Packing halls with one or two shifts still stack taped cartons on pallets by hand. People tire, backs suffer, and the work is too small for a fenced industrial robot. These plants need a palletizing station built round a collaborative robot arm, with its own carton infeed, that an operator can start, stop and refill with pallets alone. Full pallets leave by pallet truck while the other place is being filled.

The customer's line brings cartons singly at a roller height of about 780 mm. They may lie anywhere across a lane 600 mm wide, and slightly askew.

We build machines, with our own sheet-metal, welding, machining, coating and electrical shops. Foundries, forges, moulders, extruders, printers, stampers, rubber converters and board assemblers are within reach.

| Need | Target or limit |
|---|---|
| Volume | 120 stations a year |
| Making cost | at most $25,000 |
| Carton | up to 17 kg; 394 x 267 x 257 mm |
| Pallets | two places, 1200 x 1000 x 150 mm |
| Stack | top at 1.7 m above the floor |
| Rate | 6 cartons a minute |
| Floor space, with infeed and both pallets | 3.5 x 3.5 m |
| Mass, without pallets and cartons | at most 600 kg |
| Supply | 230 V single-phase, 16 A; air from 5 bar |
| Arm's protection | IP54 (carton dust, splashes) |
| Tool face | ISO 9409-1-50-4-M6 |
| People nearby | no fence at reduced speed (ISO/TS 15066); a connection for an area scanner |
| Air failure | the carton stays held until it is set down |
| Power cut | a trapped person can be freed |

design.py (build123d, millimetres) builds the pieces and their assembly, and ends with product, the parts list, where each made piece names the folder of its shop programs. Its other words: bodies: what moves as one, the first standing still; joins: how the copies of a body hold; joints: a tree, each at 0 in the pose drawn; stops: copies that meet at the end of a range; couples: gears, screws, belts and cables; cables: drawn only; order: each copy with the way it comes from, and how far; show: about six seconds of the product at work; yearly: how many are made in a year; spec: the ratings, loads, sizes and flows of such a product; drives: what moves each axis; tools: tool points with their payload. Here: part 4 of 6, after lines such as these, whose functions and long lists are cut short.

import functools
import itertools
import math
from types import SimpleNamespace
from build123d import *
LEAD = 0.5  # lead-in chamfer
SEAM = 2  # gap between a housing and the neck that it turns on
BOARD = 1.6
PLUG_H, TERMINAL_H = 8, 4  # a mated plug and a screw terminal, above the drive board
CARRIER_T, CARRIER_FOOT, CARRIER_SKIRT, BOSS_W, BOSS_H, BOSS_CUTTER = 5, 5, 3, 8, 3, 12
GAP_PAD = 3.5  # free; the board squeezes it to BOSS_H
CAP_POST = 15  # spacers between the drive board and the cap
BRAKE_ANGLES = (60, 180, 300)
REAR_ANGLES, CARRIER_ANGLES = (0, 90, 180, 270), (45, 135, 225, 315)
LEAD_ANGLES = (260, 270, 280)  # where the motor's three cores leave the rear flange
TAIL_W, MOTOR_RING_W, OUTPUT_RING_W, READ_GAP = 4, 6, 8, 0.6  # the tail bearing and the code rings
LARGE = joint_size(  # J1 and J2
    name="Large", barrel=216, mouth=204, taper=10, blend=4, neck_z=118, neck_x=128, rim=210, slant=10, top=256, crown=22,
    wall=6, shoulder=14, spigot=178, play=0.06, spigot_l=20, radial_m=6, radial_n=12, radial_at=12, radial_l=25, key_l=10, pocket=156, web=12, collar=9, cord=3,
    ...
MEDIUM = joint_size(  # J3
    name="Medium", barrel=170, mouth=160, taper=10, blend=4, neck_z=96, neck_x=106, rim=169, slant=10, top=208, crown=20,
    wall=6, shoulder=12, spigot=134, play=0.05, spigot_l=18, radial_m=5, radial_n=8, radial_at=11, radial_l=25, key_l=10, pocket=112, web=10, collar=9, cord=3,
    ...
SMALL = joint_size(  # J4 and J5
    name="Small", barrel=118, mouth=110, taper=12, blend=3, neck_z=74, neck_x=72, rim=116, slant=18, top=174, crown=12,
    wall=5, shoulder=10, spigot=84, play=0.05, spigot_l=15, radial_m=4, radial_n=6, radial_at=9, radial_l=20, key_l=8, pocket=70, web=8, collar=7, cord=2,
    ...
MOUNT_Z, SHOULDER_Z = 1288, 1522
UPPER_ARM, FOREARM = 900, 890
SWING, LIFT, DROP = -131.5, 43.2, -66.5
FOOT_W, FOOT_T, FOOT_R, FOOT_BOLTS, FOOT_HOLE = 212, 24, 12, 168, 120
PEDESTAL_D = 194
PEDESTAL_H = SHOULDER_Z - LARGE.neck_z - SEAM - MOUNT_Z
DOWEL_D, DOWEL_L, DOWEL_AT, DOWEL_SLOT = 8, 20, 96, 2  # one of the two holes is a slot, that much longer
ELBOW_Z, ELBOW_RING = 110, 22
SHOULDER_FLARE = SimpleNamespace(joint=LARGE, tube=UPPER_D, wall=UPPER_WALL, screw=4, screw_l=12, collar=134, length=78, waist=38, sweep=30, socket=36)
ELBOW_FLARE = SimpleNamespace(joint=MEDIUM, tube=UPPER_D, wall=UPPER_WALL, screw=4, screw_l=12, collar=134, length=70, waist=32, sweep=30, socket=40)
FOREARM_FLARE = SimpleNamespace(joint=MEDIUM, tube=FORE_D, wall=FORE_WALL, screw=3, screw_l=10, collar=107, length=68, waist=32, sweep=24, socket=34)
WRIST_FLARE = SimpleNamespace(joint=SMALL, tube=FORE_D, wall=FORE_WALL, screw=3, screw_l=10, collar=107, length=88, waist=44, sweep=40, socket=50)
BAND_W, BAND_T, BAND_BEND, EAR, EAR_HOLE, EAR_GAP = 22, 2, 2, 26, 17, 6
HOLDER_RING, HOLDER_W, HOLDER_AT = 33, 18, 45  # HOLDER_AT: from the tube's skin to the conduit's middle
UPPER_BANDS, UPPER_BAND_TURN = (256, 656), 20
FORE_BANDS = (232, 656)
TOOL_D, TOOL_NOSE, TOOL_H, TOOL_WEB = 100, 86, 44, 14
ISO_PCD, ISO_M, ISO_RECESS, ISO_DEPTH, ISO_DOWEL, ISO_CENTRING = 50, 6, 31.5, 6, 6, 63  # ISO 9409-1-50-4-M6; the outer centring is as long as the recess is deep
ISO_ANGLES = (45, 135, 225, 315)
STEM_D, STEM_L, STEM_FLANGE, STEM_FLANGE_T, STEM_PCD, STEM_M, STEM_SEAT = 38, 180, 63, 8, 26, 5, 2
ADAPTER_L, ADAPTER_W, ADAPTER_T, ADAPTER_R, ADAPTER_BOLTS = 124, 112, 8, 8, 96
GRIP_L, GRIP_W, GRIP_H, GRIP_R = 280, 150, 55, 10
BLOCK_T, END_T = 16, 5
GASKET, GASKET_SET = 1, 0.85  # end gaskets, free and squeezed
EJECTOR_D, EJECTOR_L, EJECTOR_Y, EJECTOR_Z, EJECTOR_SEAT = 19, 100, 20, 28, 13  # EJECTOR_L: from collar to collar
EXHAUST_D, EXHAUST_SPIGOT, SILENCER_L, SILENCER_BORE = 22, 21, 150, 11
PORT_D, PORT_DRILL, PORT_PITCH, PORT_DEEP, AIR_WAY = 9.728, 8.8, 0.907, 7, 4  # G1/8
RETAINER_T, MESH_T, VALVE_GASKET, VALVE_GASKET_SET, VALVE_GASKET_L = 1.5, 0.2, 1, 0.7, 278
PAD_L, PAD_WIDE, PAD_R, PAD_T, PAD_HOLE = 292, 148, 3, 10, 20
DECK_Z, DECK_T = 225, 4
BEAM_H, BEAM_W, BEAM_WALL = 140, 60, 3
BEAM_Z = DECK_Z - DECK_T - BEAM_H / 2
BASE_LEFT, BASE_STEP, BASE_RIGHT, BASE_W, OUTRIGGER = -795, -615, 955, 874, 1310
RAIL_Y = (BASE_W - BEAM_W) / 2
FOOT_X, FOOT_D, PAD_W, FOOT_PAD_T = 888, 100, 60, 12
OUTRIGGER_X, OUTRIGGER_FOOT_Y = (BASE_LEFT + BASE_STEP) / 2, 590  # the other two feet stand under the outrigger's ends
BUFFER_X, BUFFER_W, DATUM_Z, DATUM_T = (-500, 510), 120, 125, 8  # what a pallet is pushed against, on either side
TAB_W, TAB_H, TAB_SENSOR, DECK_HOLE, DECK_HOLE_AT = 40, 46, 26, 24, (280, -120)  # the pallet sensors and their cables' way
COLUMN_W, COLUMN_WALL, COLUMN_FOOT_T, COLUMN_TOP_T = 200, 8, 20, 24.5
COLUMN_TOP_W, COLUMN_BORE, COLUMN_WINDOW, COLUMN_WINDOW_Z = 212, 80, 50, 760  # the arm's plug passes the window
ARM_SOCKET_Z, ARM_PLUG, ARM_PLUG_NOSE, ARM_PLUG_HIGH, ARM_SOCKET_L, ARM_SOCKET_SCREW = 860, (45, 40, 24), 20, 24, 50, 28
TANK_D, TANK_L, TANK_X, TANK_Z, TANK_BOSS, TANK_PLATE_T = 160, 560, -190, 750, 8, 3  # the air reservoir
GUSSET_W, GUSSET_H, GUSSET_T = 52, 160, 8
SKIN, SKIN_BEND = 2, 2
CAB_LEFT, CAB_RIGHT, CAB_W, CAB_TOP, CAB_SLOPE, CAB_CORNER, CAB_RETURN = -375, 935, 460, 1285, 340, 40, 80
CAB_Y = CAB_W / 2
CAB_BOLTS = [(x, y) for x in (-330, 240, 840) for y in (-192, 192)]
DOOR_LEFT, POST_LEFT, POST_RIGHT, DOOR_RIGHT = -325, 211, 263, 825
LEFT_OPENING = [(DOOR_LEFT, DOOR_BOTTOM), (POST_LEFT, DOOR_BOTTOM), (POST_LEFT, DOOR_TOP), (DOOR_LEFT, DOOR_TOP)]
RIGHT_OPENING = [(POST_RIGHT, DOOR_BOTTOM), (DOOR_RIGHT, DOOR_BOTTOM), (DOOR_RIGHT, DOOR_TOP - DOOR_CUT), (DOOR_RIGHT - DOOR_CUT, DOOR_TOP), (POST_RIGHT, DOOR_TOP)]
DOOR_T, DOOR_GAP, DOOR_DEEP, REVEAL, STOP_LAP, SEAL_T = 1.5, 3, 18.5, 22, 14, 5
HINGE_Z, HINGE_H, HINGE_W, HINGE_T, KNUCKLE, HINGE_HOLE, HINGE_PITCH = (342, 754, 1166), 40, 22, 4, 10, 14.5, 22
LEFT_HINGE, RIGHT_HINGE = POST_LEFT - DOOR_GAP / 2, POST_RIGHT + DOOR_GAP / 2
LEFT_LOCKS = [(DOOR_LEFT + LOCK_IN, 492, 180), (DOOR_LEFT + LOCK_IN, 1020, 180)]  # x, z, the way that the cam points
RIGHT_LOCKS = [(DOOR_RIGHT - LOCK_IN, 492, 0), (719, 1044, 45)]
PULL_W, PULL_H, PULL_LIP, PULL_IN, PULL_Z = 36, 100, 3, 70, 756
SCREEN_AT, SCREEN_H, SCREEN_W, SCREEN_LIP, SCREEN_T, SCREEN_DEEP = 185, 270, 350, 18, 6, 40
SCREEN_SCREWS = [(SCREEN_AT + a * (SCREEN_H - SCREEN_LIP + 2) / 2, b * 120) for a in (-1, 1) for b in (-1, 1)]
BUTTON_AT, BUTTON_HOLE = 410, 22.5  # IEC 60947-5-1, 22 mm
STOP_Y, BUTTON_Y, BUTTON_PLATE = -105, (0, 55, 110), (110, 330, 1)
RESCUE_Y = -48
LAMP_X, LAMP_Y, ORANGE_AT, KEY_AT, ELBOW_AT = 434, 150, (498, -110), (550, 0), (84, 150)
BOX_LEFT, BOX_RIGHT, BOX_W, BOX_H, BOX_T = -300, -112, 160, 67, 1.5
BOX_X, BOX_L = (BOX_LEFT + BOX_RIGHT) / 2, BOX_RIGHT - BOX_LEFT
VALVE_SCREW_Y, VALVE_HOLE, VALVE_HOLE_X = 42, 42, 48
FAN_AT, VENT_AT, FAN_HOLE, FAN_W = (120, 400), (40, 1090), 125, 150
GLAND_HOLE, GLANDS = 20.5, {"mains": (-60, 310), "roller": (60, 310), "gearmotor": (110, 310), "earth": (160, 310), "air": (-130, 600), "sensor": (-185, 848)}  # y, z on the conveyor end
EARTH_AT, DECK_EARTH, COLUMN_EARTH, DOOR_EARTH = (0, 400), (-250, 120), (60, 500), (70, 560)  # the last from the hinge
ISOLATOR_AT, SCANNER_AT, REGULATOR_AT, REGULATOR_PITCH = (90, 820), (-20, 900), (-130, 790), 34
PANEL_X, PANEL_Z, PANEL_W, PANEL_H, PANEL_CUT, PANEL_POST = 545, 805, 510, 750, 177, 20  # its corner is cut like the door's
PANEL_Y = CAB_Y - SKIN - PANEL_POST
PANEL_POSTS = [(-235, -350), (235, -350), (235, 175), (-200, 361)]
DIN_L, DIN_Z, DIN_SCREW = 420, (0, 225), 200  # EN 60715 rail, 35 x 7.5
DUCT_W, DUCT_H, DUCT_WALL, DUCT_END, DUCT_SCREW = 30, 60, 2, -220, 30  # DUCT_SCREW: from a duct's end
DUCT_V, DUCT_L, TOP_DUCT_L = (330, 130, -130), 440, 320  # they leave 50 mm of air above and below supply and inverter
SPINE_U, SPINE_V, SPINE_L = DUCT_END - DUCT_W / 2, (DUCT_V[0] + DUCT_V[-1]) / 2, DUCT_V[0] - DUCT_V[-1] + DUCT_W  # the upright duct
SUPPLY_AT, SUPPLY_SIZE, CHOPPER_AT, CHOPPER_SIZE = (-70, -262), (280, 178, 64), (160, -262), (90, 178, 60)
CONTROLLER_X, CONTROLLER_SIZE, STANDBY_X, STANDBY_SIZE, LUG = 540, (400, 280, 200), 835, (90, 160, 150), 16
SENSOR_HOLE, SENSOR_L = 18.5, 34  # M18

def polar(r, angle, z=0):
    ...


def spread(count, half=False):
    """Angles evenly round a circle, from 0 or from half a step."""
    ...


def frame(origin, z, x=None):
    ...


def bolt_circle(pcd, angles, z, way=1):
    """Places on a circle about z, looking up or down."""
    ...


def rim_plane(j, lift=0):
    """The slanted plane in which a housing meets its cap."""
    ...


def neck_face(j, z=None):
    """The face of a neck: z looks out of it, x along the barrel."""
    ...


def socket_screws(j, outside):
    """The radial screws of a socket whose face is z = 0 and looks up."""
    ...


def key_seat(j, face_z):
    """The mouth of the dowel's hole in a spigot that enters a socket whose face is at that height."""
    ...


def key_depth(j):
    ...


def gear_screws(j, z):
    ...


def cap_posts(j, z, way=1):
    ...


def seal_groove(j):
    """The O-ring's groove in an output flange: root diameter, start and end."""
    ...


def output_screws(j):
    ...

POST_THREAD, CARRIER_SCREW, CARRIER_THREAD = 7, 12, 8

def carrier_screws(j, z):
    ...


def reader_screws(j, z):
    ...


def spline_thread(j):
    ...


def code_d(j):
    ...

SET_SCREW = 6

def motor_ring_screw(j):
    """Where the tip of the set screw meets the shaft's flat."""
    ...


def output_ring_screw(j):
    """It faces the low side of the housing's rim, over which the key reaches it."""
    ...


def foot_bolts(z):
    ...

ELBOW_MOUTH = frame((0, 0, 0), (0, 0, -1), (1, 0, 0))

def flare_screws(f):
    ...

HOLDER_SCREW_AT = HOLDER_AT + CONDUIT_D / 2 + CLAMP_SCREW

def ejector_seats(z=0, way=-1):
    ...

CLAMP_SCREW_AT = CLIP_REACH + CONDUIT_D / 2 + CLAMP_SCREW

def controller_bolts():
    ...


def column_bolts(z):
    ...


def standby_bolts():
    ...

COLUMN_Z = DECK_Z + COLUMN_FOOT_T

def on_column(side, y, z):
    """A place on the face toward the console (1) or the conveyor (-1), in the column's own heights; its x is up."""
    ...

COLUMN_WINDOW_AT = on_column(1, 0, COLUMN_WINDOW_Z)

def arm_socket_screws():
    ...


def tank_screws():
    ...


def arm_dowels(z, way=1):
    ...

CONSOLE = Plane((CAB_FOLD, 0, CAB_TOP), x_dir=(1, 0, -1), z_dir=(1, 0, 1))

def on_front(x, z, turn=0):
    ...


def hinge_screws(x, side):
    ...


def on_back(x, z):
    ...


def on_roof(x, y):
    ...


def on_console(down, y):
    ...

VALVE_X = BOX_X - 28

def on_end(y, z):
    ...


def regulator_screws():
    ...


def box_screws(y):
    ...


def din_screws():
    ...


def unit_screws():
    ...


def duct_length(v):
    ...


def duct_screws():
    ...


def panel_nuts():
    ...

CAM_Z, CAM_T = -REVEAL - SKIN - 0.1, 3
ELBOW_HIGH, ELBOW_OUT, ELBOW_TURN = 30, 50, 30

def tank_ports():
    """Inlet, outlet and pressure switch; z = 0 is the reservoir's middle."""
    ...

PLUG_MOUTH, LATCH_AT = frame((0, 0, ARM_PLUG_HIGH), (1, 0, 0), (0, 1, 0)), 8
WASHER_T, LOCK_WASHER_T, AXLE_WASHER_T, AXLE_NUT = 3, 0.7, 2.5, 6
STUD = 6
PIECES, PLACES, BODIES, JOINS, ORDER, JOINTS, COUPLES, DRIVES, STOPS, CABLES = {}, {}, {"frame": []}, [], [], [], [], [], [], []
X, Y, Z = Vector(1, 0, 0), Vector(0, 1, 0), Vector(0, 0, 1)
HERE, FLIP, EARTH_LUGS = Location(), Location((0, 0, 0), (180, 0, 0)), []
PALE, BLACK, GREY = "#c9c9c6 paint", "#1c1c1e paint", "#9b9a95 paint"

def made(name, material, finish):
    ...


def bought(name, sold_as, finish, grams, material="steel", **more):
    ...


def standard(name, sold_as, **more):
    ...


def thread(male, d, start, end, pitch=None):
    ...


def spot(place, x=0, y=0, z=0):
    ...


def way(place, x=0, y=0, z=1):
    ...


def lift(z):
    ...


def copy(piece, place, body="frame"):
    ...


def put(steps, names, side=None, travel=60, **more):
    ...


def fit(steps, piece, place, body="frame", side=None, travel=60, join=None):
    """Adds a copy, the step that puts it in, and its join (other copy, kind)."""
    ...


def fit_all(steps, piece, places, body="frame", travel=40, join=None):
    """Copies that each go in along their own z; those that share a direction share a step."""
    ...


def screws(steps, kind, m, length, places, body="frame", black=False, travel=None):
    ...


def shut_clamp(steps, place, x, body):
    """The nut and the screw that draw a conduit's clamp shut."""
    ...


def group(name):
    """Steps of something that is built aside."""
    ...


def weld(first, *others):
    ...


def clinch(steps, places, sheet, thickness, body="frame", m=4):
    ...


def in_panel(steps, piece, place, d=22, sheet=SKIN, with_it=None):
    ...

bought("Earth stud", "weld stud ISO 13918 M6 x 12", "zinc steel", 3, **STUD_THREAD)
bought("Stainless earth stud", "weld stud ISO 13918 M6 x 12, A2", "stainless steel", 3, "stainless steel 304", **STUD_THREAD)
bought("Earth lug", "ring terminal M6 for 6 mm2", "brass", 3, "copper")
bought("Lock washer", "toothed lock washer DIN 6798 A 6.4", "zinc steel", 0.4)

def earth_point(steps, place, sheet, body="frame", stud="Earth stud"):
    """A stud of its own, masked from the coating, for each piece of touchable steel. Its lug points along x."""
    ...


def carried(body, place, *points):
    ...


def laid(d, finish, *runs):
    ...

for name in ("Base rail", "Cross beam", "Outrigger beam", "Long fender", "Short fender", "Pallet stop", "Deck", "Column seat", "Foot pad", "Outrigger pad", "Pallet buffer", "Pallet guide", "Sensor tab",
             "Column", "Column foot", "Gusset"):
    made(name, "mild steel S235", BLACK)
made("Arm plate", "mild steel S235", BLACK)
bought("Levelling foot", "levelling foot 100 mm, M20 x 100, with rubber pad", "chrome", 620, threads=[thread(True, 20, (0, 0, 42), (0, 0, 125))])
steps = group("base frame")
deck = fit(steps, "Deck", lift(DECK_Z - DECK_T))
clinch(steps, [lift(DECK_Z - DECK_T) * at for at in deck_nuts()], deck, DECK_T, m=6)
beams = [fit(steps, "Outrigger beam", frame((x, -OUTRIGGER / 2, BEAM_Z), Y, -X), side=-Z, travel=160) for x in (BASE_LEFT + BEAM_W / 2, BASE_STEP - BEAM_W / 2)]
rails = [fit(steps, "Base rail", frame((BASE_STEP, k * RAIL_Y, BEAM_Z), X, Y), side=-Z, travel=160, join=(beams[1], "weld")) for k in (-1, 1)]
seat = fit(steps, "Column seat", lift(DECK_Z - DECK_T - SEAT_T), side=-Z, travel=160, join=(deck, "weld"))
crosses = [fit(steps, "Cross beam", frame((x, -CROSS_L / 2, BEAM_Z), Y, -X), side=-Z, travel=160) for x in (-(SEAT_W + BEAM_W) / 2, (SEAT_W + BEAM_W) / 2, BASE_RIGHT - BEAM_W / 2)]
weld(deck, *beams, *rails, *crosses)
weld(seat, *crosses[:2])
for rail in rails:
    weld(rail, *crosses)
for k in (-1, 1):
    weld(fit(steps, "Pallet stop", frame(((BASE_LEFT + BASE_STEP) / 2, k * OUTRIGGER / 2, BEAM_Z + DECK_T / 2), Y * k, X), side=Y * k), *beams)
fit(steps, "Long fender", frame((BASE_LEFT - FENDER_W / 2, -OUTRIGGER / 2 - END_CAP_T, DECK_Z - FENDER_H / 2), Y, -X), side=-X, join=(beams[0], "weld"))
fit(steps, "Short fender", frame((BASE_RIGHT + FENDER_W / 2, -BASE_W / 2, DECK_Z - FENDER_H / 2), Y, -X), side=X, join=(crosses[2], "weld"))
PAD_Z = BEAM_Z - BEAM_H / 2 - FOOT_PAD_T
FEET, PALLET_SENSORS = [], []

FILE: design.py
for k, rail in zip((-1, 1), rails):
    FEET += [(FOOT_X, k * RAIL_Y), (OUTRIGGER_X, k * OUTRIGGER_FOOT_Y)]
    fit(steps, "Foot pad", Location((*FEET[-2], PAD_Z)), side=-Z, join=(rail, "weld"))
    weld(fit(steps, "Outrigger pad", Location((*FEET[-1], PAD_Z)), side=-Z), *beams)
    for x in BUFFER_X:
        fit(steps, "Pallet buffer", Location((x, k * BASE_W / 2, DATUM_Z), 90 - 90 * k), side=Y * k, join=(rail, "weld"))
    fit(steps, "Pallet guide", frame((BASE_STEP, k * OUTRIGGER / 2, DATUM_Z + DATUM_T * (k > 0)), -Z * k, X), side=X, travel=30, join=(beams[1], "weld"))
    tab = frame((BUFFER_X[1], k * (BASE_W / 2 - 2 * BEAM_WALL - DECK_T), BEAM_Z - BEAM_H / 2), Y * k, -X * k)
    fit(steps, "Sensor tab", tab, side=-Z, join=(rail, "weld"))
    PALLET_SENSORS.append(tab * Location((0, -TAB_SENSOR, DECK_T)))
earth_point(steps, Location((*DECK_EARTH, DECK_Z)), deck)
fit_all(steps, standard("Nut M20", "ISO4032 M20"), [Location((x, y, PAD_Z)) * FLIP for x, y in FEET])
put(steps, [copy("Levelling foot", Location((x, y, 0))) for x, y in FEET], -Z, 130)
bought("Pallet sensor", "photoelectric sensor M18, 24 V PNP", "#3a3d42 plastic", 25, "PA6", threads=[thread(True, 18, (0, 0, 0), (0, 0, -SENSOR_L), 1)])
for at in PALLET_SENSORS:
    in_panel(steps, "Pallet sensor", at, 18, DECK_T)
bought("Deck grommet", f"rubber grommet for a {DECK_HOLE} mm hole", "black rubber", 3, "rubber EPDM")
fit_all(steps, "Deck grommet", [Location((*DECK_HOLE_AT, DECK_Z))], join=(deck, "press"))
bought("Cable clip", "self-adhesive cable clip, 4 to 9 mm", "black plastic", 2, "PA6")
DECK_CLIPS = [frame((BUFFER_X[1] - 80, k * (RAIL_Y - 110), DECK_Z - DECK_T), -Z, X) for k in (-1, 1)]
fit_all(steps, "Cable clip", DECK_CLIPS, join=(deck, "glue"))
put(ORDER, "@base frame")

# ---------------------------------------------------------------- column, welded, then bolted to the base
steps = group("column")
column_foot = fit(steps, "Column foot", lift(DECK_Z))
column = fit(steps, "Column", lift(COLUMN_Z), side=Z, join=(column_foot, "weld"))
for angle in spread(4):
    weld(fit(steps, "Gusset", frame(polar(COLUMN_W / 2, angle, COLUMN_Z) + polar(GUSSET_T / 2, angle + 90), polar(1, angle - 90), polar(1, angle)), side=polar(1, angle), travel=70), column, column_foot)
arm_plate = fit(steps, "Arm plate", lift(MOUNT_Z - COLUMN_TOP_T), side=Z, join=(column, "weld"))
earth_point(steps, frame((COLUMN_W / 2, *COLUMN_EARTH), X, Z), column)
bought("Arm socket", "keyed hybrid socket, 2 x 80 A and 5 signals, 60 V, for surface mounting", "#3a3d42 plastic", 70, "PA6")
fit_all(steps, "Arm socket", [ARM_SOCKET := lift(COLUMN_Z) * on_column(1, 0, ARM_SOCKET_Z)])
screws(steps, "Cap screw", 4, 12, [lift(COLUMN_Z) * at * lift(3) for at in arm_socket_screws()])
bought("Roof seal", "self-adhesive EPDM foam strip 10 x 3", "black rubber", 5, "foam")
fit(steps, "Roof seal", lift(CAB_TOP), side=Z, join=(arm_plate, "glue"))
put(ORDER, "@column", Z)
fit_all(ORDER, standard("Washer M16", "ISO7089 M16"), column_bolts(COLUMN_Z))
screws(ORDER, "Hex bolt", 16, 45, column_bolts(COLUMN_Z + WASHER_T))
fit_all(ORDER, standard("Dowel 8x20", "ISO2338 8x20"), arm_dowels(MOUNT_Z - DOWEL_L / 2), join=(arm_plate, "press"))
bought("Robot controller", "robot motion controller 24 V 60 W with CAN master, two-channel safety monitor and 16 + 16 I/O", "#3a3d42 paint", 9000)
fit(ORDER, "Robot controller", Location((CONTROLLER_X, 0, DECK_Z)), side=Z, travel=220)
bought("Standby supply", "uninterruptible supply 230 V to 48 V 1.5 A, 48 V 8 A and 24 V 5 A, with 100 Wh battery, blocking diodes and short-circuit cut-outs", "#a9adb2 paint", 3600, "aluminium")
fit(ORDER, "Standby supply", STANDBY := Location((STANDBY_X, 0, DECK_Z)), side=Z, travel=220)
screws(ORDER, "Cap screw", 6, 12, [Location((x, y, DECK_Z + 2)) for x, y in controller_bolts() + standby_bolts()])

# ---------------------------------------------------------------- cabinet shell, TIG welded and ground flush
for name in ("Front wall", "Back wall", "Roof", "End wall", "Console wall", "Door stop", "Left door", "Right door"):
    made(name, "steel DC01", GREY)
for name in ("Left reveal", "Right reveal"):
    made(name, "mild steel S235", GREY)
made("Valve cover", "steel DC01", BLACK)
made("Valve bracket", "galvanised steel DX51D", "zinc steel")
made("Mounting panel", "galvanised steel DX51D", "zinc steel")

steps = group("front wall")
front = fit(steps, "Front wall", HERE)
clinch(steps, hinge_screws(LEFT_HINGE, 1) + hinge_screws(RIGHT_HINGE, -1), front, SKIN)
reveals = [fit(steps, f"{hand} reveal", HERE, side=Y, join=(front, "weld")) for hand in ("Left", "Right")]
weld(door_stop := fit(steps, "Door stop", HERE, side=Y), *reveals)
steps = group("cabinet")
put(steps, "@front wall")
end_wall = fit(steps, "End wall", HERE, side=-X, join=(front, "weld"))
console_wall = fit(steps, "Console wall", HERE, side=X, join=(front, "weld"))
back = fit(steps, "Back wall", HERE, side=Y, travel=100)
weld(back, end_wall, console_wall)
roof = fit(steps, "Roof", HERE, side=Z, travel=100)
weld(roof, front, back, end_wall)
clinch(steps, regulator_screws(), end_wall, SKIN)
VALVE_SCREWS = [on_roof(VALVE_X, k * VALVE_SCREW_Y) for k in (-1, 1)]
clinch(steps, VALVE_SCREWS, roof, SKIN)
put(steps, posts := [copy(standard("Standoff M6x22", "STANDOFF M6x22"), on_back(PANEL_X + u, PANEL_Z + v) * FLIP) for u, v in PANEL_POSTS], Y, 25)
JOINS += [[post, back, "press"] for post in posts]
earth_point(steps, on_end(*EARTH_AT) * FLIP * Location((0, 0, SKIN), 180), end_wall)

# Console, lamps and the fittings of the end wall
for d, pitch, grams in ((18, 1, 5), (20, 1.5, 3), (22, 1, 3), (32, 1.5, 7)):
    bought(f"Ring nut M{d}", f"panel nut M{d} x {pitch}", "black plastic", grams, "PA6", threads=[thread(False, d, (0, 0, 0), (0, 0, 5), pitch)])
M22 = {"threads": [thread(True, 22, (0, 0, 0), (0, 0, -14), 1)]}
bought("Stop button", "emergency stop button 22 mm, 2 NC, 24 V", "#c0281e plastic", 60, "PA6", **M22)
bought("Stop legend", "emergency stop legend plate 60 mm", "#e8c21c plastic", 3, "ABS")
bought("Start button", "push button 22 mm, 1 NO, 24 V, green", "#2d9a4e plastic", 35, "PA6", **M22)
bought("Pause button", "push button 22 mm, 1 NC, 24 V, black", "black plastic", 35, "PA6", **M22)
bought("Reset button", "push button 22 mm, 1 NO, 24 V, blue", "#2457a8 plastic", 35, "PA6", **M22)
bought("Rescue button", "hold-to-run push button 22 mm, 2 NO, 24 V", "black plastic", 40, "PA6", **M22)
bought("Key switch", "mode key switch 22 mm, 24 V", "steel", 70, **M22)
bought("Isolator", "mains isolator 230 V 25 A, 2 poles and an auxiliary contact, 22 mm fixing", "#c0281e plastic", 120, "PA6", **M22)
bought("Lamp base", "dome signal lamp 50 mm, LED 24 V 1 W", "black plastic", 45, "PC", **M22)
bought("Green dome", "dome signal lamp 50 mm, LED 24 V 1 W", "#35e07a plastic", 15, "PC")
bought("Clear dome", "dome signal lamp 50 mm, LED 24 V 1 W", "clear", 15, "PC")
bought("Orange lamp", "flat signal lamp 76 mm, LED 24 V 2 W", "#ff8a3c plastic", 70, "PC", **M22)
bought("Cable gland", "cable gland M20 x 1.5", "black plastic", 12, "PA6", threads=[thread(True, 20, (0, 0, 0), (0, 0, -10), 1.5)])
bought("Conduit elbow", "conduit elbow 90 degrees, M32 x 1.5, with a locking claw for 21 mm corrugated conduit", "black plastic", 45, "PA6", threads=[thread(True, 32, (0, 0, 0), (0, 0, -12), 1.5)])
bought("Touch panel", "15 inch panel computer with touch screen, 24 V 30 W", "#1c1c1e paint", 3200, "aluminium",
       threads=[thread(False, 4, (u - SCREEN_AT, y, 0), (u - SCREEN_AT, y, SCREEN_T - 1)) for u, y in SCREEN_SCREWS])
bought("Touch glass", PIECES["Touch panel"]["bought"], "#dfe6ee plastic", 170, "glass")
bought("Filter fan", "filter fan 150 mm, 24 V 8 W", "#b9b9b4 plastic", 520, "ABS")
bought("Outlet filter", "outlet filter 150 mm", "#b9b9b4 plastic", 160, "ABS")
bought("Air regulator", "filter-regulator with shut-off valve and gauge, G1/4, 10 bar", "aluminium", 480, "aluminium")
bought("Valve island", "valve island, solenoid valves 24 V 2 W: two 3/2 normally open, one 2/2 normally closed", "aluminium", 480, "aluminium")
bought("Scanner socket", "panel socket M12, 8 poles, with 22 mm fixing and bridging plug", "steel", 40, "brass", **M22)
made("Button plate", "stainless steel 304", "stainless steel")
put(steps, screen := [copy(piece, on_console(SCREEN_AT, 0)) for piece in ("Touch panel", "Touch glass")], CONSOLE.z_dir)
JOINS.append([*screen, "glue"])
screws(steps, "Button screw", 4, 6, [on_console(*at) * lift(-SKIN) * FLIP for at in SCREEN_SCREWS], travel=150)
fit_all(steps, "Button plate", [on_console(BUTTON_AT, 0)])
fit_all(steps, "Stop legend", [on_console(BUTTON_AT, STOP_Y) * lift(BUTTON_PLATE[2])])
for piece, y, over in zip(("Stop button", "Start button", "Pause button", "Reset button", "Rescue button"), (STOP_Y, *BUTTON_Y, RESCUE_Y), (1, 0, 0, 0, 0)):
    in_panel(steps, piece, on_console(BUTTON_AT, y) * lift(BUTTON_PLATE[2] + over), sheet=SKIN + BUTTON_PLATE[2] + over)
in_panel(steps, "Lamp base", on_roof(LAMP_X, -LAMP_Y), with_it="Green dome")
in_panel(steps, "Lamp base", on_roof(LAMP_X, LAMP_Y), with_it="Clear dome")
in_panel(steps, "Orange lamp", on_roof(*ORANGE_AT))
in_panel(steps, "Key switch", on_roof(*KEY_AT))
in_panel(steps, "Conduit elbow", ROOF_ELBOW := on_roof(*ELBOW_AT) * Location((0, 0, 0), ELBOW_TURN), 32)
in_panel(steps, "Isolator", on_end(*ISOLATOR_AT))
in_panel(steps, "Scanner socket", on_end(*SCANNER_AT))
for at in GLANDS.values():
    in_panel(steps, "Cable gland", on_end(*at), 20)
fit_all(steps, "Filter fan", [on_back(*FAN_AT)], travel=70, join=(back, "snap"))
fit_all(steps, "Outlet filter", [on_end(*VENT_AT)], join=(end_wall, "snap"))
fit_all(steps, "Air regulator", [on_end(*REGULATOR_AT)])
screws(steps, "Button screw", 4, 8, [at * lift(2) for at in regulator_screws()])
put(ORDER, "@cabinet", Z, 1100)
for x, y in CAB_BOLTS:  # they come in by the door openings, over the controller
    put(ORDER, copy(standard("Button screw M6x12", "ISO7380 M6x12"), Location((x, y, DECK_Z + SKIN))), path=[[0, 0, 300], [80 if x < CONTROLLER_X else -80, 0, 0], [0, -CAB_W - 40, 0]])

G18 = {"threads": [thread(True, PORT_D, (0, 0, 0), (0, 0, -6), PORT_PITCH)]}
TANK = Location((TANK_X, 0, TANK_Z))
bought("Air reservoir", "air reservoir 10 L, 10 bar, with mounting plate, drain and three ports G1/8", "#8d9096 paint", 5400,
       threads=[thread(False, PORT_D, at.position, spot(at, z=-TANK_BOSS), PORT_PITCH) for at in tank_ports()])
bought("Non-return valve", "non-return valve G1/8 for 8 mm tube", "steel", 22, "brass", **G18)
bought("Reservoir fitting", "push-in fitting G1/8 for 8 mm tube", "steel", 12, "brass", **G18)
bought("Pressure switch", "pressure switch G1/8, 24 V PNP, opens under 4.5 bar", "#8d9096 plastic", 14, "PA6", **G18)
steps = group("reservoir")
fit(steps, "Air reservoir", TANK)
TANK_IN, TANK_OUT, TANK_SWITCH = (TANK * at for at in tank_ports())
for piece, at in (("Non-return valve", TANK_IN), ("Reservoir fitting", TANK_OUT), ("Pressure switch", TANK_SWITCH)):
    fit_all(steps, piece, [at])
put(ORDER, "@reservoir", -Y, 400)
screws(ORDER, "Cap screw", 6, 12, [lift(COLUMN_Z) * at * lift(TANK_PLATE_T) for at in tank_screws()])

BOX = on_roof(BOX_X, 0)
steps = group("valve bracket")
clinch(steps, [BOX * at for at in box_screws(BOX_W / 2 - BOX_T)], fit(steps, "Valve bracket", BOX), SKIN)
put(ORDER, "@valve bracket", Z)
bought("Roof grommet", f"rubber grommet for a {VALVE_HOLE} mm hole", "black rubber", 5, "rubber EPDM")
fit_all(ORDER, "Roof grommet", [BOX * Location((VALVE_HOLE_X, 0, SKIN))], join=(roof, "press"))
fit(ORDER, "Valve island", on_roof(VALVE_X, 0) * lift(SKIN), side=Z)
screws(ORDER, "Cap screw", 4, 14, [at * lift(SKIN + 6) for at in VALVE_SCREWS])
fit(ORDER, "Valve cover", BOX, side=Z, travel=80)
screws(ORDER, "Button screw", 4, 8, [BOX * at for at in box_screws(BOX_W / 2)])

# ---------------------------------------------------------------- electrical panel
PANEL = frame((PANEL_X, PANEL_Y, PANEL_Z), -Y, X)
DEVICES = {  # sold as, rail, place along it, width, height, depth, terminals in a row, grams, colour
    "Breaker": ("circuit breaker 230 V C16, 2 poles", 0, -172, 36, 86, 72, 2, 230, "#e4e4e0"),
    "Mains filter": ("mains filter 230 V 16 A", 0, -122, 55, 90, 72, 5, 450, "#a9adb2"),
    "Contactor": ("safety contactor 230 V 25 A, 3 poles, coil 24 V, mirror contacts", 0, -66, 45, 86, 92, 4, 420, "#4a4d52"),
    "Inverter": ("frequency inverter 230 V 0.4 kW", 0, 56, 50, 120, 114, 4, 600, "#3a3d42"),
    "Control supply": ("power supply 230 V to 24 V 10 A", 0, 140, 63, 124, 114, 5, 1000, "#a9adb2"),
    "Rescue contactor": ("DC contactor 60 V 16 A, 1 pole, coil 24 V", 0, 185, 18, 86, 72, 2, 130, "#4a4d52"),
    "Safety relay": ("configurable two-channel safety relay 24 V, five input pairs, direct and delayed outputs, two floating contacts 60 V, PL d", 1, -168, 45, 100, 110, 8, 300, "#e8c21c"),
    "Input module": ("CAN I/O controller 24 V 3 W, 16 inputs, two of them analogue, 16 outputs", 1, -80, 121, 90, 62, 11, 320, "#3a3d42"),
    "Drive fuse": ("DC circuit breaker 80 V 63 A", 1, -2, 18, 86, 72, 1, 130, "#e4e4e0"),
    "Terminal strip": ("terminal strip of 22 feed-through, earth and 4 A fuse terminals, to 16 mm2 and 76 A", 1, 102, 176, 56, 48, 22, 520, "#8d9096"),
}
bought("Mounting rail", "mounting rail EN 60715 35 x 7.5", "zinc steel", 160)
bought("Drive supply", "power supply 230 V to 48 V 3000 W, 62 A, cooled by its own fan", "#a9adb2 paint", 4000, "aluminium")
bought("Brake chopper", "brake chopper 48 V with 300 W resistor", "#3a3d42 paint", 1300, "aluminium")
steps = group("panel")
clinch(steps, [PANEL * at for at in panel_nuts()], fit(steps, "Mounting panel", PANEL), SKIN)
bought("Cross duct", f"slotted wiring duct 30 x 60, {DUCT_L} long", "#8d9096 plastic", 150, "PVC")
bought("Top duct", f"slotted wiring duct 30 x 60, {TOP_DUCT_L} long", "#8d9096 plastic", 110, "PVC")
bought("Upright duct", f"slotted wiring duct 30 x 60, {SPINE_L} long", "#8d9096 plastic", 165, "PVC")
fit_all(steps, "Upright duct", [PANEL * Location((SPINE_U, SPINE_V, SKIN), 90)])
for piece, rows in (("Top duct", DUCT_V[:1]), ("Cross duct", DUCT_V[1:])):
    fit_all(steps, piece, [PANEL * Location((DUCT_END + duct_length(v) / 2, v, SKIN)) for v in rows], travel=70)
screws(steps, "Button screw", 4, 8, [PANEL * Location((u, v, SKIN + DUCT_WALL)) for u, v in duct_screws()], travel=70)
din_rails = fit_all(steps, "Mounting rail", [PANEL * Location((0, v, SKIN)) for v in DIN_Z])
screws(steps, "Button screw", 4, 6, [PANEL * Location((u, v, SKIN + 1)) for u, v in din_screws()])
fit_all(steps, "Drive supply", [PANEL * Location((*SUPPLY_AT, SKIN))])
fit_all(steps, "Brake chopper", [PANEL * Location((*CHOPPER_AT, SKIN))])
screws(steps, "Button screw", 4, 8, [PANEL * Location((u, v, SKIN + 2)) for u, v in unit_screws()])
SECOND_CONTACTOR = 52
for name, (sold_as, row, u, *_, grams, colour) in DEVICES.items():
    bought(name, sold_as, f"{colour} plastic", grams, "PA6")
    along = [u, u + SECOND_CONTACTOR] if name == "Contactor" else [u]
    fit_all(steps, name, [PANEL * Location((at, DIN_Z[row], SKIN)) for at in along], join=(din_rails[row], "snap"))
put(ORDER, "@panel", -Y, 480)
screws(ORDER, "Button screw", 6, 10, [PANEL * Location((u, v, SKIN)) for u, v in PANEL_POSTS])

# ---------------------------------------------------------------- the arm's skeleton
# Five axes: base, then shoulder, elbow and wrist in parallel, then the tool's axis, which crosses the wrist's.
OUT = polar(1, SWING)  # the arm's bearing
SIDE = Z.cross(OUT)  # the axis of shoulder, elbow and wrist
UPPER = OUT * math.cos(math.radians(LIFT)) + Z * math.sin(math.radians(LIFT))
FORE = OUT * math.cos(math.radians(DROP)) + Z * math.sin(math.radians(DROP))
SHOULDER_OFFSET, ELBOW_OFFSET, WRIST_OFFSET = LARGE.neck_x + SEAM + LARGE.neck_z, MEDIUM.neck_z + SEAM + ELBOW_Z, SMALL.neck_z + SEAM + SMALL.neck_x
SHOULDER = Z * SHOULDER_Z + SIDE * SHOULDER_OFFSET
ELBOW = SHOULDER + UPPER * UPPER_ARM
KNEE = ELBOW - SIDE * ELBOW_OFFSET  # where the forearm starts
WRIST = KNEE + FORE * FOREARM
TOOL = WRIST + SIDE * WRIST_OFFSET
J1 = frame(Z * (SHOULDER_Z - LARGE.neck_z), Z, SIDE)
J2 = frame(SHOULDER - SIDE * LARGE.neck_z, SIDE, UPPER)
J3 = frame(ELBOW - SIDE * MEDIUM.neck_z, SIDE, -UPPER)
J4 = frame(WRIST + SIDE * SMALL.neck_z, -SIDE, -FORE)
J5 = frame(TOOL - Z * SMALL.neck_z, Z, -SIDE)
ELBOW_AT_J3 = frame(KNEE + SIDE * ELBOW_Z, -SIDE, FORE)
TOOL_FACE = Location(spot(J5, z=-SEAM - TOOL_H))
# The face of the socket that each joint's output flange enters.
SOCKETS = [lift(MOUNT_Z + PEDESTAL_H), J1 * neck_face(LARGE), ELBOW_AT_J3 * ELBOW_MOUTH, J5 * neck_face(SMALL), TOOL_FACE * lift(TOOL_H)]

# ---------------------------------------------------------------- the pieces of a joint but for housing and cap
bought(f"Spacer M3x{CAP_POST}", f"hexagon spacer M3 x {CAP_POST}, male-female", "brass", 0.22 * CAP_POST, "brass",
       threads=[thread(True, 3, (0, 0, 0), (0, 0, -STUD)), thread(False, 3, (0, 0, CAP_POST), (0, 0, CAP_POST - POST_THREAD))])
for j in (LARGE, MEDIUM, SMALL):
    n = j.name
    made(f"{n} housing", "aluminium A356", PALE)
    made(f"{n} cap", "PC-ABS", "black plastic")
    made(f"{n} cap gasket", "foam", "#1c1c1e foam")
    made(f"{n} output flange", "aluminium 6061-T6", "aluminium")
    made(f"{n} output tube", "stainless steel 304", "steel")
    made(f"{n} motor sleeve", "aluminium 6061-T6", "aluminium")
    made(f"{n} rear flange", "aluminium 6061-T6", "aluminium")
    made(f"{n} rotor shaft", "alloy steel 42CrMo4", "steel")
    made(f"{n} drive carrier", "aluminium 6061-T6", "aluminium")
    made(f"{n} drive", "FR4", "green")
    gear = f"strain wave reducer size {j.size}, {j.ratio}:1, hollow, with crossed roller bearing"
    bought(f"{n} gear bearing ring", gear, "steel", 0.33 * j.gear_grams)
    bought(f"{n} circular spline", gear, "steel", 0.45 * j.gear_grams,
           threads=[thread(False, j.spline_m, at.position, spot(at, z=-spline_thread(j))) for at in bolt_circle(j.spline_pcd, spread(j.spline_n), j.z_spline, -1)])
    bought(f"{n} flexspline", gear, "steel", 0.08 * j.gear_grams)
    bought(f"{n} wave generator", gear, "steel", 0.14 * j.gear_grams)
    motor = f"frameless servo motor {j.stator_d} x {j.stack}, 48 V {j.watts} W, {j.motor_nm} N m at {j.amps} A, {j.peak_amps} A peak"
    bought(f"{n} stator", motor, "copper", 0.76 * j.motor_grams)
    bought(f"{n} rotor", motor, "blackened steel", 0.24 * j.motor_grams)
    for kind, number, b in (("bearing", j.bearing, j), ("tail bearing", j.tail_bearing, j.tail)):
        for half in ("inner", "outer"):
            bought(f"{n} {kind} {half} ring", f"ball bearing {number}-2RS, {b.shaft_d} x {b.bearing_d} x {b.bearing_w}", "steel", (b.bearing_d ** 2 - b.shaft_d ** 2) * b.bearing_w / 480)
    bought(f"{n} circlip", f"circlip DIN 471 {j.end_d} x {j.clip_t}", "blackened steel", j.end_d ** 2 * j.clip_t / 400, "spring steel", flexible=True)
    bought(f"{n} wave washer", f"wave washer for a {j.bearing_d} mm bearing, 2 mm free", "blackened steel", (j.bearing_d ** 2 - j.race_out ** 2) / 300, "spring steel")
    bought(f"{n} shaft seal", f"rotary shaft seal {j.shaft_d} x {j.seal_d} x {j.seal_w}", "black rubber", j.seal_d / 5, "rubber NBR")
    bought(f"{n} cable bush", f"slit strain relief bush for a {j.bush_hole} mm hole", "black rubber", j.bush_hole ** 2 / 120, "rubber NBR")
    bought(f"{n} bell mouth", f"bell mouth for a {j.journal} mm tube end", "#e4e4e0 plastic", j.journal / 7, "PA6")
    if j.drive.pad:
        bought(f"{n} gap pad", f"self-adhesive insulating thermal pad {j.drive.pad[0]} x {j.drive.pad[1]} x {GAP_PAD}, 6 W/mK", "#9aa4b0 rubber", j.drive.pad[0] * j.drive.pad[1] / 95, "silicone")
    brake = f"spring-applied friction brake 48 V, {j.brake_nm} N m, hollow"
    bought(f"{n} brake magnet", brake, "blackened steel", 0.88 * j.brake_grams)
    bought(f"{n} brake disc", brake, "steel", 0.12 * j.brake_grams)
    for kind, sold_as, grams, tip in (("motor", f"incremental magnetic code ring {code_d(j)} mm on a hub", 0.6 * code_d(j), motor_ring_screw(j)),
                                      ("output", f"absolute magnetic code ring {j.end_d + 4} mm on a hub, 19 bit", 0.5 * j.end_d, output_ring_screw(j))):
        bought(f"{n} {kind} code ring", sold_as, "#4a4d52 plastic", grams, "aluminium", threads=[thread(False, 3, tip.position, spot(tip, z=SET_SCREW + 1))])
    bought(f"{n} encoder reader", f"dual encoder read head 3.3 V for a {code_d(j)} mm ring, with a turn counter that needs no battery", "#1f6b3a plastic", j.carrier_bore / 3, "FR4")
    standard(f"{n} O-ring", f"ORING {round(seal_groove(j)[0])}x{j.cord}")


def clock(steps, j, face, spigot, body):
    """Presses in the dowel that lets a spigot enter its socket in one position only."""
    pin = standard(f"Dowel {j.radial_m}x{j.key_l}", f"ISO2338 {j.radial_m}x{j.key_l}")
    fit_all(steps, pin, [face * at * lift(-key_depth(j)) for at in key_seat(j, 0)], body, 15, (spigot, "press"))


def over_edge(j, x, y):
    """Where a lead from that place on the drive board goes down past the board's edge."""
    return Vector(x, y).normalized() * j.drop_r


CLOSING = []  # the steps that follow once the arm stands and is wired

def build_joint(name, j, at, socket_face, housing_body, output_body, on, moves, limits, trunk=True):
    """Builds one joint aside, from its shaft to its drive; it is mounted open, and the trunk's ends are led through its bore.
    Code rings, brake, output flange and gear come off again by their screws and the circlip."""
    n, axis, rotor_body, output = j.name, way(at), f"{name} rotor", socket_face * lift(SEAM)

    def add_one(steps, piece, body, side=1, travel=60, join=None, z=0):
        return fit(steps, f"{n} {piece}", at * lift(z), body, axis * side if side else None, travel, join)

    steps = group(f"{name} shaft")
    shaft = add_one(steps, "rotor shaft", rotor_body, 0)
    magnets = add_one(steps, "rotor", rotor_body, 1, 120, (shaft, "glue"))
    outer_rings = []
    for z, side in ((j.z_front, -1), (j.z_rear, 1)):
        put(steps, rings := [copy(f"{n} bearing inner ring", at * lift(z), rotor_body), copy(f"{n} bearing outer ring", at * lift(z), housing_body)], axis * side, 80)
        JOINS.append([rings[0], shaft, "press"])
        outer_rings.append(rings[1])

    steps = group(f"{name} cartridge")
    motor_sleeve = add_one(steps, "motor sleeve", housing_body, 0)
    windings = add_one(steps, "stator", housing_body, 1, 80, (motor_sleeve, "glue"))
    put(steps, f"@{name} shaft", axis, 150)
    JOINS.append([outer_rings[0], motor_sleeve, "glue"])
    fit(steps, f"{n} shaft seal", at * lift(j.z_nose + LEAD + j.seal_w) * FLIP, housing_body, -axis, 70, (motor_sleeve, "press"))  # its open side and its lip face the gear's grease
    add_one(steps, "wave washer", housing_body, z=j.z_rear + j.bearing_w)
    add_one(steps, "rear flange", housing_body)
    screws(steps, "Cap screw", j.rear_m, j.rear_l, [at * p for p in bolt_circle(j.rear_pcd, REAR_ANGLES, j.z_back)], housing_body)
    put(steps, brake := [copy(f"{n} brake magnet", at, housing_body), copy(f"{n} brake disc", at, rotor_body)], axis)
    screws(steps, "Cap screw", j.brake_m, j.brake_l, [at * p for p in bolt_circle(j.brake_pcd, BRAKE_ANGLES, j.z_back + j.brake_h)], housing_body)
    add_one(steps, "motor code ring", rotor_body)
    screws(steps, "Set screw", 3, SET_SCREW, [at * motor_ring_screw(j) * lift(SET_SCREW)], rotor_body, travel=25)
    gear = [copy(f"{n} wave generator", at, rotor_body), copy(f"{n} flexspline", at, housing_body), copy(f"{n} gear bearing ring", at, housing_body), copy(f"{n} circular spline", output, output_body)]
    put(steps, gear, -axis, 70)
    add_one(steps, "circlip", rotor_body, -1, 20)

    steps = group(f"{name} output")
    output_flange = fit(steps, f"{n} output flange", output, output_body)
    clock(steps, j, socket_face, output_flange, output_body)
    tube = fit(steps, f"{n} output tube", output, output_body, axis, 30, (output_flange, "glue"))
    if trunk:
        fit(steps, f"{n} bell mouth", output, output_body, -axis, 30, (tube, "glue"))
    fit(steps, f"{n} O-ring", output * lift(sum(seal_groove(j)[1:]) / 2), output_body, axis, 20)

    steps = group(f"{name} carrier")
    cup = add_one(steps, "drive carrier", housing_body, 0)
    add_one(steps, "encoder reader", housing_body, -1, 70, z=j.z_reader)
    screws(steps, "Cap screw", 3, 6, [at * p for p in reader_screws(j, j.z_reader)], housing_body)
    if j.drive.pad:
        fit_all(steps, f"{n} gap pad", [at * Location((0, j.drive.bridge, j.z_carrier))], housing_body, join=(cup, "glue"))

    steps = group(f"{name} joint")
    add_one(steps, "housing", housing_body, 0)
    put(steps, f"@{name} cartridge", -axis, j.z_tail + 10)
    screws(steps, "Cap screw", j.gear_m, j.gear_l, [at * p for p in gear_screws(j, j.z_ring)], housing_body)
    put(steps, f"@{name} output", -axis, j.z_end + 40)
    screws(steps, "Cap screw", j.spline_m, j.spline_l, [output * p for p in output_screws(j)], output_body)
    put(steps, rings := [copy(f"{n} tail bearing {half} ring", at * lift(j.z_tail - TAIL_W), body) for half, body in (("inner", output_body), ("outer", rotor_body))], axis)
    JOINS.append([rings[1], shaft, "glue"])  # the outer ring turns with the rotor: it is bonded with retaining compound in its degreased seat
    add_one(steps, "output code ring", output_body)
    screws(steps, "Set screw", 3, SET_SCREW, [at * output_ring_screw(j) * lift(SET_SCREW)], output_body)
    put(steps, f"@{name} carrier", axis, 120)
    screws(steps, "Cap screw", j.rear_m, CARRIER_SCREW, [at * p for p in carrier_screws(j, j.z_back + CARRIER_FOOT)], housing_body)
    add_one(steps, "drive", housing_body, z=j.z_drive)
    fit_all(steps, f"Spacer M3x{CAP_POST}", [at * p for p in cap_posts(j, j.z_drive + BOARD)], housing_body, 80)
    if trunk:
        add_one(CLOSING, "cable bush", housing_body, join=(cup, "press"), z=j.z_carrier)
    fit(CLOSING, f"{n} cap gasket", at * Location(rim_plane(j)), housing_body, axis, 90)
    add_one(CLOSING, "cap", housing_body, 1, 100)
    screws(CLOSING, "Cap screw", 3, 8, [at * p for p in cap_posts(j, j.z_cap + 3)], housing_body, black=True)

    turn = SIDE if abs(axis.Z) < 0.5 else Z
    JOINTS.append({"name": name, "type": "hinge", "on": on, "moves": moves, "at": list(spot(at, z=j.z_ring)), "axis": list(turn), "range": limits})  # the joint's own; software keeps the arm off the cabinet and within the conduit's slack
    JOINTS.append({"name": rotor_body, "type": "hinge", "on": housing_body, "moves": rotor_body, "at": list(spot(at, z=j.z_stack)), "axis": list(turn)})
    COUPLES.append({"follows": rotor_body, "drive": name, "ratio": j.turns * (-1 if moves == housing_body else 1), "between": [gear[0], gear[1 if moves == housing_body else 3]], "unit": True})
    # A drive's rated torque is the lesser of the gear's mean limit and what the motor gives through it; its peak is the gear's.
    DRIVES.append({"joint": name, "by": [windings, magnets], "rated": j.rated, "peak": j.peak, "speed": j.speed, "brake": True})

    # The leads of motor, brake and encoder leave by the carrier's windows, and go round the board's edge to their terminals and plugs.
    d, top = j.lead_d, j.z_drive + BOARD
    for k, angle in zip((-1, 0, 1), LEAD_ANGLES):
        pole, hole, lug = Vector(k * j.drive.pitch, j.drive.motor), polar(j.lead_r, angle), Z * (top + TERMINAL_H + d / 2)
        edge = over_edge(j, pole.X, pole.Y)
        laid(d, "orange rubber", carried(housing_body, at, hole + Z * (j.z_stack + j.stack + j.coil), hole + Z * (j.z_back + 3.2 * d), edge + Z * (j.z_back + 4.8 * d), edge + lug, pole + lug))
    for d, finish, plug, start, angle in ((2.5, "red rubber", j.drive.brake, polar(j.brake_d / 2, 95, j.z_back + 12), 100), (2, "grey rubber", j.drive.encoder, polar(j.carrier_bore / 2 - 2, 180, j.z_reader - 4), 180)):
        arch = top + PLUG_H + 3.5 * d
        laid(d, finish, carried(housing_body, at, start, polar(j.drop_r, angle, start.Z), polar(j.drop_r, angle, arch), (*plug, arch), (*plug, top + PLUG_H)))


def seat_screws(j, face, outside, body, length=None):
    screws(ORDER, "Sunk screw", j.radial_m, length or j.radial_l, [face * at for at in socket_screws(j, outside)], body)


# ---------------------------------------------------------------- links
made("Pedestal", "aluminium A356", PALE)
made("Elbow", "aluminium A356", PALE)
for name in ("Shoulder flare", "Elbow flare", "Forearm flare", "Wrist flare"):
    made(name, "aluminium A356", BLACK)
for name in ("Upper tube", "Forearm tube"):
    made(name, "aluminium 6061-T6", BLACK)
bought("Upper band", "stainless band clamp 120 mm with a bolted ear", "stainless steel", 145, "stainless steel 304")
bought("Forearm band", "half of a stainless two-bolt pipe clamp 95 mm", "stainless steel", 66, "stainless steel 304")
made("Conduit holder", "PA12", "black plastic")


def build_link(name, body, first, last, span, start_face, end_face, tube_piece, band_piece, bands, back):
    """A tube with its conduit clamps, bonded and screwed into two flares while a jig holds their dowels in line. Gives the conduit's places in the holders."""
    (first_piece, first), (last_piece, last) = first, last
    along, r, holders = way(start_face), first.tube / 2, []
    steps = group(name)
    tube = fit(steps, tube_piece, start_face * lift(first.length - first.socket), body)
    for s in bands:
        at = frame(start_face.position + along * (s - first.joint.neck_x), along, back)
        halves = band_piece == "Forearm band"
        if halves:
            fit(steps, band_piece, at, body, way(at, 0, 1, 0), 60, (tube, "clamp"))
            fit(steps, band_piece, at * FLIP, body, way(at, 0, -1, 0), 60, (tube, "clamp"))
        else:
            fit(steps, band_piece, at, body, along * (1 if s > span / 2 else -1), 160, (tube, "clamp"))
        for half in (HERE, FLIP):
            fit(steps, "Conduit holder", at * Location((r, 0, 0)) * half, body, back)
        shut_clamp(steps, at * Location((r, 0, 0)), HOLDER_SCREW_AT, body)
        ears = [at * frame((k * (r + EAR_HOLE), EAR_GAP / 2 + BAND_T, 0), Y) for k in (1, -1)[:1 + halves]]
        screws(steps, "Cap screw", 5, 16, ears, body)
        fit_all(steps, standard("Nut M5", "ISO4032 M5"), [ear * lift(-EAR_GAP - 2 * BAND_T) * FLIP for ear in ears], body, 10)
        holders.append(spot(at, r + HOLDER_AT))
    for piece, f, face in ((first_piece, first, start_face), (last_piece, last, end_face)):
        clock(steps, f.joint, face, fit(steps, piece, face, body, -way(face), 70, (tube, "glue")), body)
        screws(steps, "Button screw", f.screw, f.screw_l, [face * at for at in flare_screws(f)], body, black=True)
    put(ORDER, f"@{name}", along)
    seat_screws(first.joint, start_face, first.joint.mouth, body)
    return holders


fit(ORDER, "Pedestal", lift(MOUNT_Z), side=Z)
screws(ORDER, "Cap screw", 16, 45, [lift(MOUNT_Z) * at for at in foot_bolts(FOOT_T)], black=True)
build_joint("base", LARGE, J1, SOCKETS[0], "shoulder", "frame", "frame", "shoulder", [-360, 360])
put(ORDER, "@base joint", Z)
seat_screws(LARGE, SOCKETS[0], PEDESTAL_D, "frame", 20)
build_joint("shoulder", LARGE, J2, SOCKETS[1], "upper arm", "shoulder", "shoulder", "upper arm", [-360, 360])
put(ORDER, "@shoulder joint", SIDE)
seat_screws(LARGE, SOCKETS[1], LARGE.mouth, "shoulder")
UPPER_BACK = UPPER.cross(SIDE) * math.cos(math.radians(UPPER_BAND_TURN)) + SIDE * math.sin(math.radians(UPPER_BAND_TURN))
upper_holders = build_link("upper link", "upper arm", ("Shoulder flare", SHOULDER_FLARE), ("Elbow flare", ELBOW_FLARE), UPPER_ARM,
                           J2 * neck_face(LARGE), J3 * neck_face(MEDIUM), "Upper tube", "Upper band", UPPER_BANDS, UPPER_BACK)
BENT = LIFT - DROP
build_joint("elbow", MEDIUM, J3, SOCKETS[2], "upper arm", "forearm", "upper arm", "forearm", [-160 - BENT, 160 - BENT])
put(ORDER, "@elbow joint", UPPER)
seat_screws(MEDIUM, J3 * neck_face(MEDIUM), MEDIUM.mouth, "upper arm")
fit(ORDER, "Elbow", ELBOW_AT_J3, "forearm", -SIDE)
seat_screws(MEDIUM, SOCKETS[2], MEDIUM.mouth, "forearm")
FORE_BACK = FORE.cross(SIDE)
fore_holders = build_link("forearm link", "forearm", ("Forearm flare", FOREARM_FLARE), ("Wrist flare", WRIST_FLARE), FOREARM,
                          ELBOW_AT_J3 * neck_face(MEDIUM, ELBOW_Z), J4 * neck_face(SMALL), "Forearm tube", "Forearm band", FORE_BANDS, FORE_BACK)
build_joint("wrist", SMALL, J4, SOCKETS[3], "forearm", "wrist", "forearm", "wrist", [-360, 360])
put(ORDER, "@wrist joint", FORE)
seat_screws(SMALL, J4 * neck_face(SMALL), SMALL.mouth, "forearm")
build_joint("tool", SMALL, J5, SOCKETS[4], "wrist", "gripper", "wrist", "gripper", [-360, 360], trunk=False)
put(ORDER, "@tool joint", SIDE)
seat_screws(SMALL, SOCKETS[3], SMALL.mouth, "wrist")
bought("Arm plug", "keyed hybrid plug with latch, 2 x 80 A and 5 signals, 60 V", "#3a3d42 plastic", 60, "PA6")
bought("Column grommet", f"slit strain relief grommet for a {COLUMN_WINDOW} mm hole", "black rubber", 25, "rubber EPDM")
put(ORDER, plug := copy("Arm plug", ARM_SOCKET * PLUG_MOUTH), path=[[0, 0, -30], [0, -CAB_W, 0]])
JOINS.append([plug, "Arm socket-1", "snap"])
fit_all(ORDER, "Column grommet", [lift(COLUMN_Z) * COLUMN_WINDOW_AT], join=(column, "press"))
ORDER += CLOSING

# ---------------------------------------------------------------- doors
bought("Frame leaf", "surface hinge 44 x 40, plated zinc", "chrome", 22, "zinc")
bought("Door leaf", PIECES["Frame leaf"]["bought"], "chrome", 18, "zinc")
bought("Lock housing", "quarter-turn lock 22 mm with 90 degree stops", "chrome", 35, "zinc", threads=[thread(True, 22, (0, 0, 0), (0, 0, -18), 1)])
bought("Lock insert", PIECES["Lock housing"]["bought"], "chrome", 25, "zinc", threads=[thread(False, 5, (0, 0, CAM_Z - CAM_T), (0, 0, CAM_Z - CAM_T + 12))])
bought("Lock cam", "cam 42 mm for a quarter-turn lock", "zinc steel", 18)
bought("Door pull", "snap-in recessed pull 100 x 36", "#85847f plastic", 20, "ABS")
for hand, opening, hinge_x, side, locks, pull_x in (("Left", LEFT_OPENING, LEFT_HINGE, -1, LEFT_LOCKS, DOOR_LEFT + PULL_IN), ("Right", RIGHT_OPENING, RIGHT_HINGE, 1, RIGHT_LOCKS, DOOR_RIGHT - PULL_IN)):
    body = f"{hand.lower()} door"
    bought(f"{hand} door seal", f"self-adhesive EPDM foam strip 11 x 5, for the {body}", "black rubber", 30, "foam")
    seal = fit(ORDER, f"{hand} door seal", HERE, side=-Y, join=(door_stop, "glue"))
    steps = group(body)
    leaf = fit(steps, f"{hand} door", HERE, body)
    clinch(steps, hinge_screws(hinge_x, side), leaf, DOOR_T, body)
    earth_point(steps, on_front(hinge_x + side * DOOR_EARTH[0], DOOR_EARTH[1], -90) * lift(-DOOR_T) * FLIP, leaf, body)
    fit_all(steps, "Door pull", [on_front(pull_x, PULL_Z)], body, join=(leaf, "snap"))
    for level, (x, z, turn) in zip(("lower", "upper"), locks):
        lock, at = f"{hand.lower()} {level} lock", on_front(x, z, turn + 90)
        put(steps, unit := [copy("Lock housing", on_front(x, z, turn), body), copy("Lock insert", at, lock)], -Y)
        fit_all(steps, "Ring nut M22", [at * lift(-DOOR_T) * FLIP], body)
        fit(steps, "Lock cam", at, lock, Y)
        screws(steps, "Button screw", 5, 10, [at * lift(CAM_Z - CAM_T) * FLIP], lock)
        JOINTS.append({"name": lock, "type": "hinge", "on": body, "moves": lock, "at": list(at.position), "axis": list(Y), "range": [0, 90], "holds_by": unit})
    put(ORDER, f"@{body}", -Y)
    for z in HINGE_Z:
        put(ORDER, [copy("Frame leaf", on_front(hinge_x, z, 90 + 90 * side)), copy("Door leaf", on_front(hinge_x, z, 90 - 90 * side), body)], -Y)
    screws(ORDER, "Sunk screw", 4, 10, [at * lift(HINGE_T) for at in hinge_screws(hinge_x, -side)])
    screws(ORDER, "Sunk screw", 4, 10, [at * lift(HINGE_T) for at in hinge_screws(hinge_x, side)], body)
    JOINTS.append({"name": body, "type": "hinge", "on": "frame", "moves": body, "at": [hinge_x, -CAB_Y - KNUCKLE / 2, HINGE_Z[1]], "axis": [0, 0, -side], "range": [0, 180], "holds_by": "hand"})
    STOPS.append({"joint": body, "at": 0, "between": [leaf, seal]})

# ---------------------------------------------------------------- tool flange, stem and gripper
for name in ("Tool flange", "Stem", "Adapter plate"):
    made(name, "aluminium 6061-T6", "aluminium")
made("Gripper body", "aluminium 6063-T6", "aluminium")
made("Ejector block", "aluminium 6061-T6", "#22306b paint")
made("End plate", "aluminium 5052-H32", "#22306b paint")
made("End gasket", "rubber NBR", "black rubber")
made("Ball retainer", "aluminium 5052-H32", "aluminium")
made("Valve gasket", "foam", "#1c1c1e foam")
made("Foam pad", "foam", "#2a2a2c foam")
made("Exhaust tube", "aluminium 6061-T6", "aluminium")
made("Conduit clamp", "PA12", "#d8d8d4 plastic")
bought("Ejector", "in-line three-stage vacuum ejector cartridge 19 mm with non-return flaps, 5 bar, 100 L/min, -75 kPa", "#22306b plastic", 28, "PA6")
bought("Ejector flap", PIECES["Ejector"]["bought"], "black rubber", 0.2, "rubber NBR")
bought("Silencer", f"open-bore foam silencer {EJECTOR_D} x {SILENCER_L}", "#2a2a2c foam", 2, "foam")
bought("Dust screen", "polyester dust screen, mesh 0.15 mm, cut to the cells' pattern", "#d8d8d4 plastic", 4, "PET")
bought("Air fitting", "push-in fitting G1/8 for 6 mm tube", "steel", 9, "brass", **G18)
bought("Vacuum switch", "vacuum switch G1/8, 24 V PNP", "#8d9096 plastic", 14, "PA6", **G18)
bought("Slot nut", "slot nut M8", "zinc steel", 11, threads=[thread(False, 8, (0, 0, 0), (0, 0, -7))])
bought("Check ball", "acetal ball 5 mm", "#2d6fd0 plastic", 0.1, "acetal (POM)", rattles=True)
bought("Conduit clip", "conduit clip with strap, 21 mm on 38 mm", "#d8d8d4 plastic", 4, "PA6")
STEM = TOOL_FACE * lift(-STEM_L)
ADAPTER = STEM * lift(STEM_SEAT - ADAPTER_T)

GRIPPER = ADAPTER * lift(-GRIP_H)
RETAINER = GRIPPER * lift(-VALVE_GASKET_SET - MESH_T - RETAINER_T)
PAD = RETAINER * lift(-PAD_T)
BLOCK = GRIPPER * frame((GRIP_L / 2 + GASKET_SET, 0, 0), X, Y)
EXHAUSTS = [GRIPPER * frame((-GRIP_L / 2 - GASKET_SET - END_T, y, EJECTOR_Z), X) for y in (-EJECTOR_Y, EJECTOR_Y)]
CLIP, CLAMP = STEM * Location((0, 0, 114), 40), STEM * Location((0, 0, 44), -15)
tool_flange = fit(ORDER, "Tool flange", TOOL_FACE, "gripper", -Z)
seat_screws(SMALL, SOCKETS[4], TOOL_D, "gripper", 16)
fit(ORDER, standard("Dowel 6x16", "ISO2338 6x16"), TOOL_FACE * Location((ISO_PCD / 2, 0, -7)), "gripper", -Z, 20, (tool_flange, "press"))
stem = fit(ORDER, "Stem", STEM, "gripper", -Z)
screws(ORDER, "Cap screw", ISO_M, 20, [STEM * at for at in bolt_circle(ISO_PCD, ISO_ANGLES, STEM_L - STEM_FLANGE_T, -1)], "gripper")
fit(ORDER, "Conduit clip", CLIP, "gripper", -Z, 140, (stem, "clamp"))
fit(ORDER, "Conduit clamp", CLAMP, "gripper", -Z, 70, (stem, "clamp"))
shut_clamp(ORDER, CLAMP, CLAMP_SCREW_AT, "gripper")
fit(ORDER, "Adapter plate", ADAPTER, "gripper", -Z)
screws(ORDER, "Sunk screw", STEM_M, 16, [ADAPTER * at for at in bolt_circle(STEM_PCD, ISO_ANGLES, 0, -1)], "gripper")
CARTRIDGES = [BLOCK * at for at in ejector_seats(way=1)]
